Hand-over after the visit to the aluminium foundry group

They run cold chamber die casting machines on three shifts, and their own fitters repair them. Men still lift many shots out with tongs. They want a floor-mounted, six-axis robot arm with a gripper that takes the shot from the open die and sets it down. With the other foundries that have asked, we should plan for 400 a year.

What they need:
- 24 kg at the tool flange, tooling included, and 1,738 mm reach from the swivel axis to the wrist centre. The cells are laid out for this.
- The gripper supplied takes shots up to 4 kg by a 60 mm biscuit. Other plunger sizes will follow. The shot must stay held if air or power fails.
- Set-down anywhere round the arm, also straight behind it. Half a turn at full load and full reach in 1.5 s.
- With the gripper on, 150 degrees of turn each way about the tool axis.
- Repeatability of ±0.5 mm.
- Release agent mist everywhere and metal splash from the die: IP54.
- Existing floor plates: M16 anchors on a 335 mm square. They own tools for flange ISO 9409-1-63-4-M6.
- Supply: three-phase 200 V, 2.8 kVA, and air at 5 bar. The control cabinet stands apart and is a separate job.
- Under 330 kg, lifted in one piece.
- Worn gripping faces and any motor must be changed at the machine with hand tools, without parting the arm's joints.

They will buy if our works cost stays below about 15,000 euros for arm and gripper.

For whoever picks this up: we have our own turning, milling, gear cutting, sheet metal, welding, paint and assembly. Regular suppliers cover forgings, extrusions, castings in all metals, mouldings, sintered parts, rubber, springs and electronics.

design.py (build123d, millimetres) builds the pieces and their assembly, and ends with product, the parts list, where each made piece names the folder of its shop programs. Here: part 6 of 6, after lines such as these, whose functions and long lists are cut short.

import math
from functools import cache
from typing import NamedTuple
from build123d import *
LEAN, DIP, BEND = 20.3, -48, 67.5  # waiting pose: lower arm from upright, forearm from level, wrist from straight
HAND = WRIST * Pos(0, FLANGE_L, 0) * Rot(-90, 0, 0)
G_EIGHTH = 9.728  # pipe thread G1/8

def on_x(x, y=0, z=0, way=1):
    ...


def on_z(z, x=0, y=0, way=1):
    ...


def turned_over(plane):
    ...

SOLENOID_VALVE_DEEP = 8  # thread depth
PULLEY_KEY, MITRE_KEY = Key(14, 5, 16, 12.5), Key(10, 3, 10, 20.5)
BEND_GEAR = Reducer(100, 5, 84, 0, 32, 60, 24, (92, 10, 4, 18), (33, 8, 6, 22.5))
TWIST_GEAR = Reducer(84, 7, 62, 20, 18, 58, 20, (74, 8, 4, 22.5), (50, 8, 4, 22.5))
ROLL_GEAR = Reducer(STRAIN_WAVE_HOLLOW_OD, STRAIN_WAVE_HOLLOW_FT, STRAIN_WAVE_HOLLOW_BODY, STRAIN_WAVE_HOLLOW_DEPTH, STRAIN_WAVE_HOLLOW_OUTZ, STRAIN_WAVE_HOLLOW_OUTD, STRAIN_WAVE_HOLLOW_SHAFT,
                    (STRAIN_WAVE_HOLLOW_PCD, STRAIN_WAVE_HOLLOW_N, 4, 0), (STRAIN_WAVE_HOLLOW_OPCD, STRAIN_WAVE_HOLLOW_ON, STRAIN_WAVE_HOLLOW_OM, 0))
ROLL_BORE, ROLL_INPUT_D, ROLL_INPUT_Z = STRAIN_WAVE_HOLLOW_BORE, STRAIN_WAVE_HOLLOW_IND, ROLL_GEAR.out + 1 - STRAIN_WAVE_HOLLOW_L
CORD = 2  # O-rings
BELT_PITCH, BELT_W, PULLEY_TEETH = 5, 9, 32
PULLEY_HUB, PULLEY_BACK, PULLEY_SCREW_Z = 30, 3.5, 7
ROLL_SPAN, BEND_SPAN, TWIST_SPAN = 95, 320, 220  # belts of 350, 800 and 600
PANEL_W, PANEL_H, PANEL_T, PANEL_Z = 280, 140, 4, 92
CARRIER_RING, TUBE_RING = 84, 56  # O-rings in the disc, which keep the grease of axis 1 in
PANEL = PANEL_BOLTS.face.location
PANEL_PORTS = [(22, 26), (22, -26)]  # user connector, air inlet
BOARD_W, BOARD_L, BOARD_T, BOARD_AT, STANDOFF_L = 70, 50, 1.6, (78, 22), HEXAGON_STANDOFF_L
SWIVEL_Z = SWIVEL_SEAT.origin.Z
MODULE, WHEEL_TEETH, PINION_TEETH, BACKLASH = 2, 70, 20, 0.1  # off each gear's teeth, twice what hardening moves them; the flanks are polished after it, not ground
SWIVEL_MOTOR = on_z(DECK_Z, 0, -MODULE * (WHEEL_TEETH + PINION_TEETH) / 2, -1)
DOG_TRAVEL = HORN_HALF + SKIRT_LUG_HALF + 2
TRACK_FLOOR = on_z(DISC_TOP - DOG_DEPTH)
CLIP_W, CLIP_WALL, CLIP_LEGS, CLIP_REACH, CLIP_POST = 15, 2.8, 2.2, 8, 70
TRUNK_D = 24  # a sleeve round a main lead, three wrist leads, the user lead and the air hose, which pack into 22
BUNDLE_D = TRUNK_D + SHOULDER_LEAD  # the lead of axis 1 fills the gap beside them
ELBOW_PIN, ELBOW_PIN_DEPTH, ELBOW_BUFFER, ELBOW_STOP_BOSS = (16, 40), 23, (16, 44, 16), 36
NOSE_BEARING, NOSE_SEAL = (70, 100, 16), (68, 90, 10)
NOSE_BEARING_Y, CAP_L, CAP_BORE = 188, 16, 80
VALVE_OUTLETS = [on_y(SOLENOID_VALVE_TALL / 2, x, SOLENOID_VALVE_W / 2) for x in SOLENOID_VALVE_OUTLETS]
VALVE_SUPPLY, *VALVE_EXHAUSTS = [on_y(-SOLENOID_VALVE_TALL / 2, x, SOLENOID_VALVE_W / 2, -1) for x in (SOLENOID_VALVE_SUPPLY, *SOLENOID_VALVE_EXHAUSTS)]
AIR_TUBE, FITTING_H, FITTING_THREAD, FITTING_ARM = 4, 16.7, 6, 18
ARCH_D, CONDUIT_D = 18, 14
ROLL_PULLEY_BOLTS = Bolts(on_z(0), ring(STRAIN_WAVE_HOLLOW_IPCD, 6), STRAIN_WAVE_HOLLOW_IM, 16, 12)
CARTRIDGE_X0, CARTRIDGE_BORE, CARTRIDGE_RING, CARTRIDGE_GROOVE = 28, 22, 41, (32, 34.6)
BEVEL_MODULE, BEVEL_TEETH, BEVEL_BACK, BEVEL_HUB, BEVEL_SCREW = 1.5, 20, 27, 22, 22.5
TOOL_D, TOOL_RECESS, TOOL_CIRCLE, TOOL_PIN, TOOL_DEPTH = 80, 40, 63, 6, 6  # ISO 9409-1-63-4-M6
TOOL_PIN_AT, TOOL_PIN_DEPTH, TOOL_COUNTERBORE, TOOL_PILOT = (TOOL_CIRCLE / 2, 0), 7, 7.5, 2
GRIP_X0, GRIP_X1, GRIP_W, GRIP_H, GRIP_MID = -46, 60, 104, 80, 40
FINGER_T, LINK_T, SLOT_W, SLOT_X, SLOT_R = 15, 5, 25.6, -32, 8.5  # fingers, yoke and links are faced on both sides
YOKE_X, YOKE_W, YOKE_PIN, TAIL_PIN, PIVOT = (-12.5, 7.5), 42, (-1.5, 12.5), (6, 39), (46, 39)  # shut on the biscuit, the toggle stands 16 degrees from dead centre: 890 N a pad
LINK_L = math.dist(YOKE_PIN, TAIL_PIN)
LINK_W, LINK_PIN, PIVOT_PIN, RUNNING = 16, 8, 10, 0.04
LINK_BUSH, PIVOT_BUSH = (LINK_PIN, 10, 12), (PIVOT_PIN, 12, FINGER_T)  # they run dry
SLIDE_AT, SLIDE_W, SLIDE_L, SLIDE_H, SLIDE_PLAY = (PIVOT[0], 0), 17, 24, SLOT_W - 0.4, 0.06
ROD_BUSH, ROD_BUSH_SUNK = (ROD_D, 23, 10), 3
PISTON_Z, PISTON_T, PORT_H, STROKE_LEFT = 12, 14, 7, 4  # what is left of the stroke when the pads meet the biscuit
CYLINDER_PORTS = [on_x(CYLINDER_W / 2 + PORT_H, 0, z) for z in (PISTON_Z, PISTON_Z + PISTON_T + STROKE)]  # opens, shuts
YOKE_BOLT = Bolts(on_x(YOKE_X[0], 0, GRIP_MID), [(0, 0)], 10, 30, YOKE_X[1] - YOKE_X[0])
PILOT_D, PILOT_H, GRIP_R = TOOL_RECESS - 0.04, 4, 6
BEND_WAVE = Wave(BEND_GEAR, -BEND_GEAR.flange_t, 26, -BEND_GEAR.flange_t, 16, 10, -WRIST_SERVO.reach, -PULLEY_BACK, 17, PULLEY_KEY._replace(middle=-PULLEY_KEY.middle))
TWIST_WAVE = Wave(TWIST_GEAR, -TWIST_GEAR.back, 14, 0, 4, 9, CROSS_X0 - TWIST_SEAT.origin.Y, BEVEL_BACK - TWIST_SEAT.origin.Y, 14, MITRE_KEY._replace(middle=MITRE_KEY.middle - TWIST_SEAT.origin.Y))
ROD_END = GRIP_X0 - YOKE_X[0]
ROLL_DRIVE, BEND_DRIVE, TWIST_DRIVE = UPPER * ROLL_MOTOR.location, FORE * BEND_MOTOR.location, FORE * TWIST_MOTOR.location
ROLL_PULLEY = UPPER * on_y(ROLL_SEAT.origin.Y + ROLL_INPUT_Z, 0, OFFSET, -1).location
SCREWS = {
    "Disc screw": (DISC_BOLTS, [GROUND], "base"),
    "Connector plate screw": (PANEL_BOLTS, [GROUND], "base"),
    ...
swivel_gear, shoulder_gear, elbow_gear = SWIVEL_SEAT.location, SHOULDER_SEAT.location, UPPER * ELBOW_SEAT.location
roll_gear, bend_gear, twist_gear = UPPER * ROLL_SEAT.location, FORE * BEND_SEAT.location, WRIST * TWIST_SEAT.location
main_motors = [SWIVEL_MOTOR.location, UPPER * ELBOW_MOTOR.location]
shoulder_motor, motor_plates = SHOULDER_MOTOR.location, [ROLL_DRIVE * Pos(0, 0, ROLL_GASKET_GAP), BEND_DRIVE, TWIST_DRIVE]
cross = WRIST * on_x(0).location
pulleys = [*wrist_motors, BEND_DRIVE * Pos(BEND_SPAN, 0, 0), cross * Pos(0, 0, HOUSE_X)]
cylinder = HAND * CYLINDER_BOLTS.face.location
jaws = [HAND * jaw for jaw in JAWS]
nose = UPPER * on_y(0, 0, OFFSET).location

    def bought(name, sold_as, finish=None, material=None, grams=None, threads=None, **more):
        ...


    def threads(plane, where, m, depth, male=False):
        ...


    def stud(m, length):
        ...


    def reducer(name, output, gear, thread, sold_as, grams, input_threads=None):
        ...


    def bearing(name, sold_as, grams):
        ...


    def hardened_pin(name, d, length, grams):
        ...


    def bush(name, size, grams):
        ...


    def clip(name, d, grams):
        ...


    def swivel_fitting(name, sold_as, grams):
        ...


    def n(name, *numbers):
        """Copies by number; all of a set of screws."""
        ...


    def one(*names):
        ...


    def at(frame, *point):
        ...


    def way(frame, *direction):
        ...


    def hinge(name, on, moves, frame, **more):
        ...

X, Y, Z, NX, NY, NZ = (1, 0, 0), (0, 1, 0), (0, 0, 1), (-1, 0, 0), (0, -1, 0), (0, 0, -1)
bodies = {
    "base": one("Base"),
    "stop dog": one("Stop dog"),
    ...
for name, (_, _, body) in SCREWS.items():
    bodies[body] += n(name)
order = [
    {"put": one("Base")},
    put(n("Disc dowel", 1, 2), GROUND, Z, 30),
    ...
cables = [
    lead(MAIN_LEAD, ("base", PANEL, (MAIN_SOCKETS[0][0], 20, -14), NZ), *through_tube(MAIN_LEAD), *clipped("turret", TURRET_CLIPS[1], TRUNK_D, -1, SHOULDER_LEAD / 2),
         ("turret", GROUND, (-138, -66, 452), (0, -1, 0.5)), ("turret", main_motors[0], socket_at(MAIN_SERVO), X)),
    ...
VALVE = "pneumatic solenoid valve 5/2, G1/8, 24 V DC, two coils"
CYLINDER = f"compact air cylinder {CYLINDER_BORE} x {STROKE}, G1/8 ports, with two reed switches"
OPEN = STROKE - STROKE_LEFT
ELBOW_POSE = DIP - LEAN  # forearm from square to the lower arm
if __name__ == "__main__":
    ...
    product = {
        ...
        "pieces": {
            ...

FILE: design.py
            **reducer("Roll reducer", "output", ROLL_GEAR, 6, "strain wave reducer, hollow unit 25, 80 to 1, 63 N m, bore 29", (1428, 420, 200), threads(on_z(ROLL_INPUT_Z, way=-1), ROLL_PULLEY_BOLTS.spots, 3, 4.5)),
            **reducer("Bend reducer", "output", BEND_GEAR, BEND_WAVE.thread, "strain wave reducer, flat unit 25, 80 to 1, 63 N m", (650, 330, 220)),
            **reducer("Twist reducer", "output", TWIST_GEAR, TWIST_WAVE.thread, "strain wave reducer, high-torque unit 20, 50 to 1, 33 N m", (480, 260, 160)),
            **bearing("Nose bearing", "ball bearing 6914-2RS, 70 x 100 x 16", 340), **bearing("Fork bearing", "ball bearing 6812-2RS, 60 x 78 x 10, C3", 105), **bearing("Cross bearing", "ball bearing 6902-2RS, 15 x 28 x 7, C3", 16),
            **bought("Cable tube seal", "rotary shaft seal 50 x 72 x 8, type A, fkm", "black rubber", "rubber FKM", 25), **bought("Nose seal", "rotary shaft seal 68 x 90 x 10, type A, fkm", "black rubber", "rubber FKM", 35),
            **bought("Fork seal", "rotary shaft seal 60 x 72 x 7, type AS, fkm", "black rubber", "rubber FKM", 14), **bought("Cross seal", "rotary shaft seal 17 x 26 x 6, type A, fkm", "black rubber", "rubber FKM", 3),
            **bought("Cartridge O-ring", f"ORING {CARTRIDGE_RING}x{CORD}"), **bought("Twist reducer O-ring", f"ORING {TWIST_GEAR.body + 1}x{CORD}"),
            **bought("Swivel buffer", "round buffer 36 x 12, polyurethane 90 Shore A", "black rubber", "polyurethane rubber", 14),
            **bought("Shoulder buffer", "buffer ring 36 x 52 x 30, polyurethane 90 Shore A", "black rubber", "polyurethane rubber", 40),
            **bought("Elbow buffer", "buffer ring 16 x 44 x 16, polyurethane 90 Shore A", "black rubber", "polyurethane rubber", 25),
            **bought("Main reducer O-ring", "ORING 201x2"), **bought("Elbow reducer O-ring", "ORING 161x2"), **bought("Main motor O-ring", "ORING 84x2"), **bought("Shoulder motor O-ring", "ORING 114x2"),
            **bought("Carrier O-ring", f"ORING {CARRIER_RING}x{CORD}"), **bought("Tube O-ring", f"ORING {TUBE_RING}x{CORD}"),
            **bought("Roll reducer O-ring", f"ORING {ROLL_GEAR.body}x{CORD}"), **bought("Nose O-ring", f"ORING {NOSE_BEARING[1]}x{CORD}"),
            **bought("Pulley", "timing pulley HTD 5M, 32 teeth, 9 mm belt, bore 14 with keyway", "aluminium", "aluminium 6061", 65, threads(on_x(PULLEY_HUB / 2, 0, PULLEY_SCREW_Z), [(0, 0)], 4, PULLEY_HUB / 2 - PULLEY_KEY.way)),
            **{k: v for name, span in (("Roll belt", ROLL_SPAN), ("Bend belt", BEND_SPAN), ("Twist belt", TWIST_SPAN)) for k, v in bought(name, f"timing belt HTD 5M, 9 wide, endless, {2 * span + PULLEY_TEETH * BELT_PITCH} long", "black rubber", "rubber", round(span / 12), flexible=True).items()},
            **bought("Mitre gear", "mitre gear, module 1.5, 20 teeth, bore 10 with keyway, hardened", "bright steel", "case-hardened steel", 48, threads(on_x(BEVEL_HUB / 2, 0, BEVEL_SCREW), [(0, 0)], 4, BEVEL_HUB / 2 - MITRE_KEY.way)),
            **bought("Pulley key", "parallel key DIN6885 A 5 x 5 x 16, steel C45", "bright steel", "steel C45", 3), **bought("Mitre key", "parallel key DIN6885 A 3 x 3 x 10, steel C45", "bright steel", "steel C45", 0.7),
            **bought("Pulley set screw", "ISO4026 M4x6"), **bought("Mitre set screw", "ISO4026 M4x5"), **bought("Pivot set screw", "ISO4026 M4x8"),
            **bought("Disc dowel", "ISO2338 8x28"), **bought("Tool dowel", "ISO2338 6x14"), **bought("Bend dowel", "ISO2338 5x12"),
            **hardened_pin("Link pin", LINK_PIN, 24, 9), **hardened_pin("Pivot pin", PIVOT_PIN, GRIP_H, 49), **hardened_pin("Elbow stop pin", *ELBOW_PIN, 62),
            **bush("Link bush", LINK_BUSH, 3), **bush("Pivot bush", PIVOT_BUSH, 4), **bush("Rod bush", ROD_BUSH, 8),
            **bought("Pinion washer", "end washer 6.6 x 24 x 2", "blackened steel", "steel", 7), **bought("Finger spacer", "spacer ring 10.2 x 18 x 5", "bronze", "phosphor bronze", 8),
            **clip("Base clip", BUNDLE_D, 24), **clip("Harness clip", TRUNK_D, 18), **clip("Conduit clip", CONDUIT_D, 12), **clip("Arch clip", ARCH_D, 14),
            **bought("Arch insert", "split sealing insert for an M20 gland, for 6 and 6 mm", "black rubber", "rubber NBR", 1.3),
            **bought("Clip post", f"round spacer 6.6 x 14 x {CLIP_POST}", "zinc steel", "steel", 66), **bought("Grommet", "split cable grommet 44 x 16, for 7, 7, 6 and 6 mm", "black rubber", "rubber NBR", 7),
            **bought("Neck grommet", "split cable grommet, round 42 x 14, for 7 and 7 mm", "black rubber", "rubber NBR", 22), **bought("Lid foam", "self-adhesive foam tape 8 x 3, EPDM", "black rubber", "foam", 3),
            **bought("Earth terminal", "ring terminal 6 mm2, M6, angled", "tin", "copper, tinned", 3), **bought("Earth nut", "ISO4032 M6"),
            **bought("Eye bolt", "eye bolt DIN580 M8, 140 kg", "zinc steel", "steel C15E", 55, stud(8, 13)),
            **bought("Bridge plug", "blind grommet for a 70 mm hole", "black rubber", "rubber NBR", 20), **bought("Guide nut", "ISO4035 M8"), **bought("Clinch nut", "CLINCH M4"),
            **bought("Standoff", "hexagon standoff M3 x 12, female-female, 5.5 across flats, brass", "brass", "brass", 2, threads(on_z(STANDOFF_L), [(0, 0)], 3, STANDOFF_L)),
            **bought("Main socket", "rectangular panel connector, size 10B, modular, keyed, 500 V 40 A", "grey paint", "aluminium", 220),
            **bought("Power socket", "rectangular connector, snap-in panel socket, 6 poles, keyed, sealed IP67, 600 V 9 A", "black plastic", "PA6", 4),
            **bought("Power plug", "rectangular connector, latching plug, 6 poles, keyed, sealed IP67, 600 V 9 A", "black plastic", "PA6", 4),
            **bought("Encoder socket", "rectangular connector, snap-in panel socket, 10 poles, keyed, sealed IP67, 50 V 2 A", "grey plastic", "PA6", 3),
            **bought("Encoder plug", "rectangular connector, latching plug, 10 poles, keyed, sealed IP67, 50 V 2 A", "grey plastic", "PA6", 3),
            **bought("User connector", "circular panel connector M20, 17 pins, keyed, 60 V 3 A", "nickel", "brass", 45, stud(20, 10)),
            **bought("Air inlet", "bulkhead air fitting M20, 3/8 inch to 6 mm tube, 10 bar", "nickel", "brass", 50, stud(20, 10)),
            **bought("Harness gland", "split flange cable gland for a 40 mm hole and a 24 mm harness, with gasket, IP66", "black plastic", "PA6-GF30", 40),
            **bought("Conduit gland", "conduit gland M20 x 1.5, IP67", "black plastic", "PA6", 14, stud(20, 8)), **bought("Conduit elbow", "conduit elbow M20 x 1.5, IP67", "black plastic", "PA6", 24, stud(20, 8)),
            **bought("Panel nut", "panel nut M20 x 1.5", "nickel", "brass", 8, threads(on_z(4), [(0, 0)], 20, 4)),
            **bought("Battery pack", "encoder back-up battery, lithium thionyl chloride, 3.6 V 5 Ah, fused, in holder", "black plastic", "ABS", 50),
            **bought("Solenoid valve body", VALVE, "aluminium", "aluminium", 58, [thread for port in (VALVE_SUPPLY, *VALVE_EXHAUSTS, *VALVE_OUTLETS) for thread in threads(port, [(0, 0)], G_EIGHTH, SOLENOID_VALVE_DEEP)]),
            **bought("Push-in fitting", "push-in pneumatic fitting G1/8, 4 mm tube, straight, 10 bar", "nickel", "brass", 13, stud(G_EIGHTH, FITTING_THREAD)),
            **swivel_fitting("Supply elbow", "push-in banjo elbow G1/8, 6 mm tube, 10 bar", 18), **swivel_fitting("Supply tee", "push-in branch tee G1/8, 6 mm tube, swivelling, 10 bar", 21),
            **swivel_fitting("Cylinder tee", "push-in branch tee G1/8, 4 mm tube, swivelling, 10 bar", 19), **swivel_fitting("Check valve", "pilot-operated check valve G1/8, 4 mm tube and pilot, 10 bar", 26),
            **bought("Silencer", "flat sintered silencer G1/8", "brass", "brass", 7, stud(G_EIGHTH, FITTING_THREAD)), **bought("Port plug", "blanking plug G1/8", "nickel", "brass", 8, stud(G_EIGHTH, FITTING_THREAD)),
            **bought("Solenoid valve ends", VALVE, "black plastic", "pa6", 12), **bought("Solenoid valve coil", VALVE, "black plastic", "pa6 over copper", 110),
            **bought("Gripper cylinder", CYLINDER, "aluminium", "aluminium", 560, [thread for port in CYLINDER_PORTS for thread in threads(port, [(0, 0)], G_EIGHTH, FITTING_THREAD + 2)]),
            **bought("Gripper piston rod", CYLINDER, "bright steel", "steel", 210, threads(on_z(ROD_END, way=-1), [(0, 0)], YOKE_BOLT.m, 15)),
            **{name: {"bought": f"{'ISO7380' if bolts.button else 'ISO4762'} M{bolts.m}x{bolts.length}"} for name, (bolts, _, _) in SCREWS.items()},
        },
        "bodies": bodies,
        "joins": [
            ["Guard side-1", "Guard wrap-1", "weld"], ["Guard cheek-1", "Guard wrap-1", "weld"],  # TIG
            *[[pin, "Base-1", "press"] for pin in n("Disc dowel", 1, 2)], ["Tool dowel-1", "Tool flange-1", "press"],
            ["Cable tube seal-1", "Turret-1", "press"], ["Nose seal-1", "Nose cap-1", "press"], ["Cable liner-1", "Roll shaft-1", "press"], ["Bridge plug-1", "Wrist housing-1", "press"], ["Grommet-1", "Elbow housing-1", "press"],
            ["Nose bearing inner ring-1", "Roll shaft-1", "press"], ["Fork bearing outer ring-1", "Wrist housing-1", "press"], ["Fork seal-1", "Wrist housing-1", "press"], ["Cross seal-1", "Cartridge-1", "press"],
            ["Neck grommet-1", "Wrist housing-1", "press"], ["Bend dowel-1", "Bend housing-1", "press"], ["Lid foam-1", "Valve box lid-1", "glue"],
            ["Elbow stop pin-1", "Lower arm-1", "press"], ["Elbow buffer-1", "Elbow stop pin-1", "press"], ["Shoulder buffer-1", "Shoulder stop-1", "press"], *[[pad, "Base disc-1", "glue"] for pad in n("Swivel buffer", 1, 2)],
            *[[copy, owner, "press"] for k in (1, 2) for copy, owner in ((f"Link bush-{2 * k - 1}", "Yoke-1"), (f"Link bush-{2 * k}", f"Finger-{k}"), (f"Pivot bush-{k}", f"Finger-{k}"))],
            *[[f"Cross bearing {race_name} ring-{k}", seat_name, "press"] for k in (1, 2) for race_name, seat_name in (("inner", "Cross shaft-1"), ("outer", "Cartridge-1"))],
            *[[nut, "Valve box-1", "press"] for nut in n("Clinch nut", 1, 2)], *[[pin, "Gripper body-1", "press"] for pin in n("Pivot pin", 1, 2, 3)],
            ["Slide block-1", "Pivot pin-3", "press"], ["Rod bush-1", "Gripper body-1", "press"], ["Tube liner-1", "Cable tube-1", "press"], ["Arch insert-1", "Conduit elbow-1", "press"],
            *[[f"{kind} {part}-{k}", f"{owner}-{k}", "snap"] for k in (1, 2, 3) for kind in ("Power", "Encoder") for part, owner in (("socket", "Plug bracket"), ("plug", f"{kind} socket"))],
            *[[f"Link pin-{first + a}", f"Link-{first + b}", "press"] for first in (1, 3) for a in (0, 1) for b in (0, 1)],
        ],
        # The six ranges are the bare arm's. The buffered stops of axes 1, 2 and 3 lie just past them; the controller keeps the links, the gripper and its conduit from meeting.
        "joints": [
            hinge("swivel", "base", "turret", Pos(0, 0, SWIVEL_Z), range=[-180, 180]),
            hinge("stop dog", "base", "stop dog", TRACK_FLOOR.location, range=[-DOG_TRAVEL, DOG_TRAVEL]),
            hinge("swivel input", "turret", "swivel input", Pos(0, 0, SWIVEL_Z)),
            hinge("swivel rotor", "turret", "swivel rotor", turned_over(SWIVEL_MOTOR).location),
            hinge("shoulder", "turret", "lower arm", shoulder_gear, range=[-155 - LEAN, 105 - LEAN]),
            hinge("shoulder rotor", "turret", "shoulder rotor", shoulder_motor),
            hinge("elbow", "lower arm", "upper arm", elbow_gear, range=[-86 - ELBOW_POSE, 160 - ELBOW_POSE]),
            hinge("elbow rotor", "upper arm", "elbow rotor", main_motors[1]),
            hinge("roll", "upper arm", "forearm", nose * Pos(0, 0, NOSE_BEARING_Y), range=[-200, 200]),
            hinge("roll input", "upper arm", "roll input", ROLL_PULLEY),
            hinge("roll rotor", "upper arm", "roll rotor", ROLL_DRIVE),
            hinge("bend", "forearm", "wrist", cross, range=[-150 - BEND, 150 - BEND]),
            hinge("bend input", "forearm", "bend input", pulleys[3]),
            hinge("bend rotor", "forearm", "bend rotor", BEND_DRIVE),
            hinge("twist", "wrist", "hand", twist_gear, range=[-455, 455]),
            hinge("twist input", "wrist", "twist input", twist_gear),
            hinge("cross shaft", "wrist", "cross shaft", pulleys[4]),
            hinge("twist rotor", "forearm", "twist rotor", TWIST_DRIVE),
            {"name": "grip", "type": "slide", "on": "hand", "moves": "rod", "at": at(cylinder, 0, 0, 0), "axis": way(cylinder, *Z), "range": [-STROKE_LEFT, OPEN]},
            *[hinge(f"{side} finger", "hand", f"{side} finger", jaw * Pos(*PIVOT)) for side, jaw in zip(("lower", "upper"), jaws)],
            *[hinge(f"{side} link", "rod", f"{side} link", jaw * Pos(*YOKE_PIN)) for side, jaw in zip(("lower", "upper"), jaws)],
        ],
        "followers": [{"joint": "stop dog", "between": one("Stop dog", "Turret"), "pushed": True}],
        "stops": [{"joint": "stop dog", "at": side * DOG_TRAVEL, "between": ["Stop dog-1", f"Swivel buffer-{k}"]} for k, side in ((1, 1), (2, -1))],
        "loops": [{"between": [f"{side} link", f"{side} finger"], "at": at(jaw, *TAIL_PIN, 0), "axis": way(jaw, *Z)} for side, jaw in zip(("lower", "upper"), jaws)],
        "couples": [
            {"follows": "swivel input", "drive": "swivel", "ratio": -36.75, "between": one("Swivel reducer input", "Swivel reducer carrier"), "unit": True},
            {"follows": "swivel rotor", "drive": "swivel input", "ratio": -WHEEL_TEETH / PINION_TEETH, "between": one("Pinion", "Centre gear")},
            {"follows": "shoulder rotor", "drive": "shoulder", "ratio": 141, "between": one("Shoulder reducer input", "Shoulder reducer carrier"), "unit": True},
            {"follows": "elbow rotor", "drive": "elbow", "ratio": -121, "between": one("Elbow reducer input", "Elbow reducer carrier"), "unit": True},
            {"follows": "roll input", "drive": "roll", "ratio": 80, "between": one("Roll reducer input", "Roll reducer output"), "unit": True},
            {"follows": "roll rotor", "drive": "roll input", "between": one("Pulley", "Roll pulley"), "belt": "Roll belt-1"},
            {"follows": "bend input", "drive": "bend", "ratio": 80, "between": one("Bend reducer input", "Bend reducer output"), "unit": True},
            {"follows": "bend rotor", "drive": "bend input", "between": n("Pulley", 2, 4), "belt": "Bend belt-1"},
            {"follows": "twist input", "drive": "twist", "ratio": -50, "between": one("Twist reducer input", "Twist reducer output"), "unit": True},
            {"follows": "cross shaft", "drive": "twist input", "ratio": -1, "between": n("Mitre gear", 1, 2)},
            {"follows": "twist rotor", "drive": "cross shaft", "between": n("Pulley", 3, 5), "belt": "Twist belt-1"},
        ],
        "drives": [
            {"joint": "swivel", "by": one("Main motor stator", "Main motor rotor"), "rated": 650, "peak": 1950, "speed": 197, "brake": True},
            {"joint": "shoulder", "by": one("Shoulder motor stator", "Shoulder motor rotor"), "rated": 1078, "peak": 2695, "speed": 190, "brake": True},
            {"joint": "elbow", "by": ["Main motor stator-2", "Main motor rotor-2"], "rated": 412, "peak": 1029, "speed": 210, "brake": True},
            {"joint": "roll", "by": one("Wrist motor stator", "Wrist motor rotor"), "rated": 63, "peak": 137, "speed": 410, "brake": True},
            {"joint": "bend", "by": ["Wrist motor stator-2", "Wrist motor rotor-2"], "rated": 63, "peak": 137, "speed": 410, "brake": True},
            {"joint": "twist", "by": ["Wrist motor stator-3", "Wrist motor rotor-3"], "rated": 33, "peak": 73, "speed": 620, "brake": True, "with": "bend"},
            {"joint": "grip", "by": one("Gripper cylinder", "Gripper piston rod"), "rated": 1400, "peak": 1550, "speed": 100},
        ],
        "tools": [{"on": "Tool flange-1", "at": at(HAND, 0, 0, 0), "payload_kg": 24}],
        "cables": cables,
        "order": order,
        "show": [
            {"move": {"grip": OPEN, "shoulder": -52, "elbow": 74, "bend": -89.5}, "seconds": 1.3},
            {"move": {"swivel": -6}, "seconds": 0.4},
            {"move": {"grip": 0}, "seconds": 0.4},
            {"move": {"swivel": 3}, "seconds": 0.4},
            {"move": {"shoulder": -5, "elbow": 30, "bend": -44}, "seconds": 1},
            {"move": {"swivel": 180, "roll": 60, "twist": -90}, "seconds": 1.5},
            {"move": {"shoulder": -45, "elbow": 50, "roll": 0, "bend": -70, "twist": 90}, "seconds": 1},
            {"move": {"grip": OPEN}, "seconds": 0.4},
            {"move": {"swivel": 0, "shoulder": 0, "elbow": 0, "bend": 0, "twist": 0, "grip": 0}, "seconds": 1.6},
        ],
        "stands": False,
        "mounted": one("Base"),
        "tolerances": {
            "Tool flange": {"general": "ISO 2768-mK", "datums": [(30, -10, 0), (TOOL_RECESS / 2, 0, -3)], "features": [{"at": (*TOOL_PIN_AT, -3), "size": "H7", "position": 0.03}]},
            "Gripper body": {"general": "ISO 2768-mK", "datums": [(30, -10, 0), (PILOT_D / 2, 0, -2)],
                             "features": [{"at": (*TOOL_PIN_AT, 3), "size": "H7", "position": 0.03}, *[{"at": (0, 0, GRIP_MID + side * SLOT_W / 2), "place": 0.03} for side in (1, -1)]]},
            "Finger": {"general": "ISO 2768-mK", "datums": [(25, PIVOT[1], -FINGER_T / 2)], "features": [{"at": (25, PIVOT[1], FINGER_T / 2), "place": 0.03}]},
            "Link": {"general": "ISO 2768-mK", "datums": [(LINK_L / 2, 0, 0)], "features": [{"at": (LINK_L / 2, 0, LINK_T), "place": 0.02}]},
            "Yoke": {"general": "ISO 2768-mK", "datums": [(SLIDE_AT[0], YOKE_PIN[1], GRIP_MID - FINGER_T / 2), (SLIDE_AT[0], -SLIDE_W / 2, GRIP_MID)],
                     "features": [{"at": (SLIDE_AT[0], YOKE_PIN[1], GRIP_MID + FINGER_T / 2), "place": 0.03}, {"at": (SLIDE_AT[0], SLIDE_W / 2, GRIP_MID), "place": 0.02}]},
            "Slide block": {"general": "ISO 2768-mK", "datums": [(0, (SLIDE_PLAY - SLIDE_W) / 2, SLIDE_H / 2)], "features": [{"at": (0, (SLIDE_W - SLIDE_PLAY) / 2, SLIDE_H / 2), "place": 0.02}]},
        },
        "spec": {
            "grams": 290000,
            "volts": 200, "watts": 2800, "ip": 54,
            "flows": [{"of": "air", "bar": 5, "in": at(PANEL, *PANEL_PORTS[1], PANEL_T + 14), "out": at(PANEL, *PANEL_PORTS[1], -5), "bore": 6}],
        },
    }
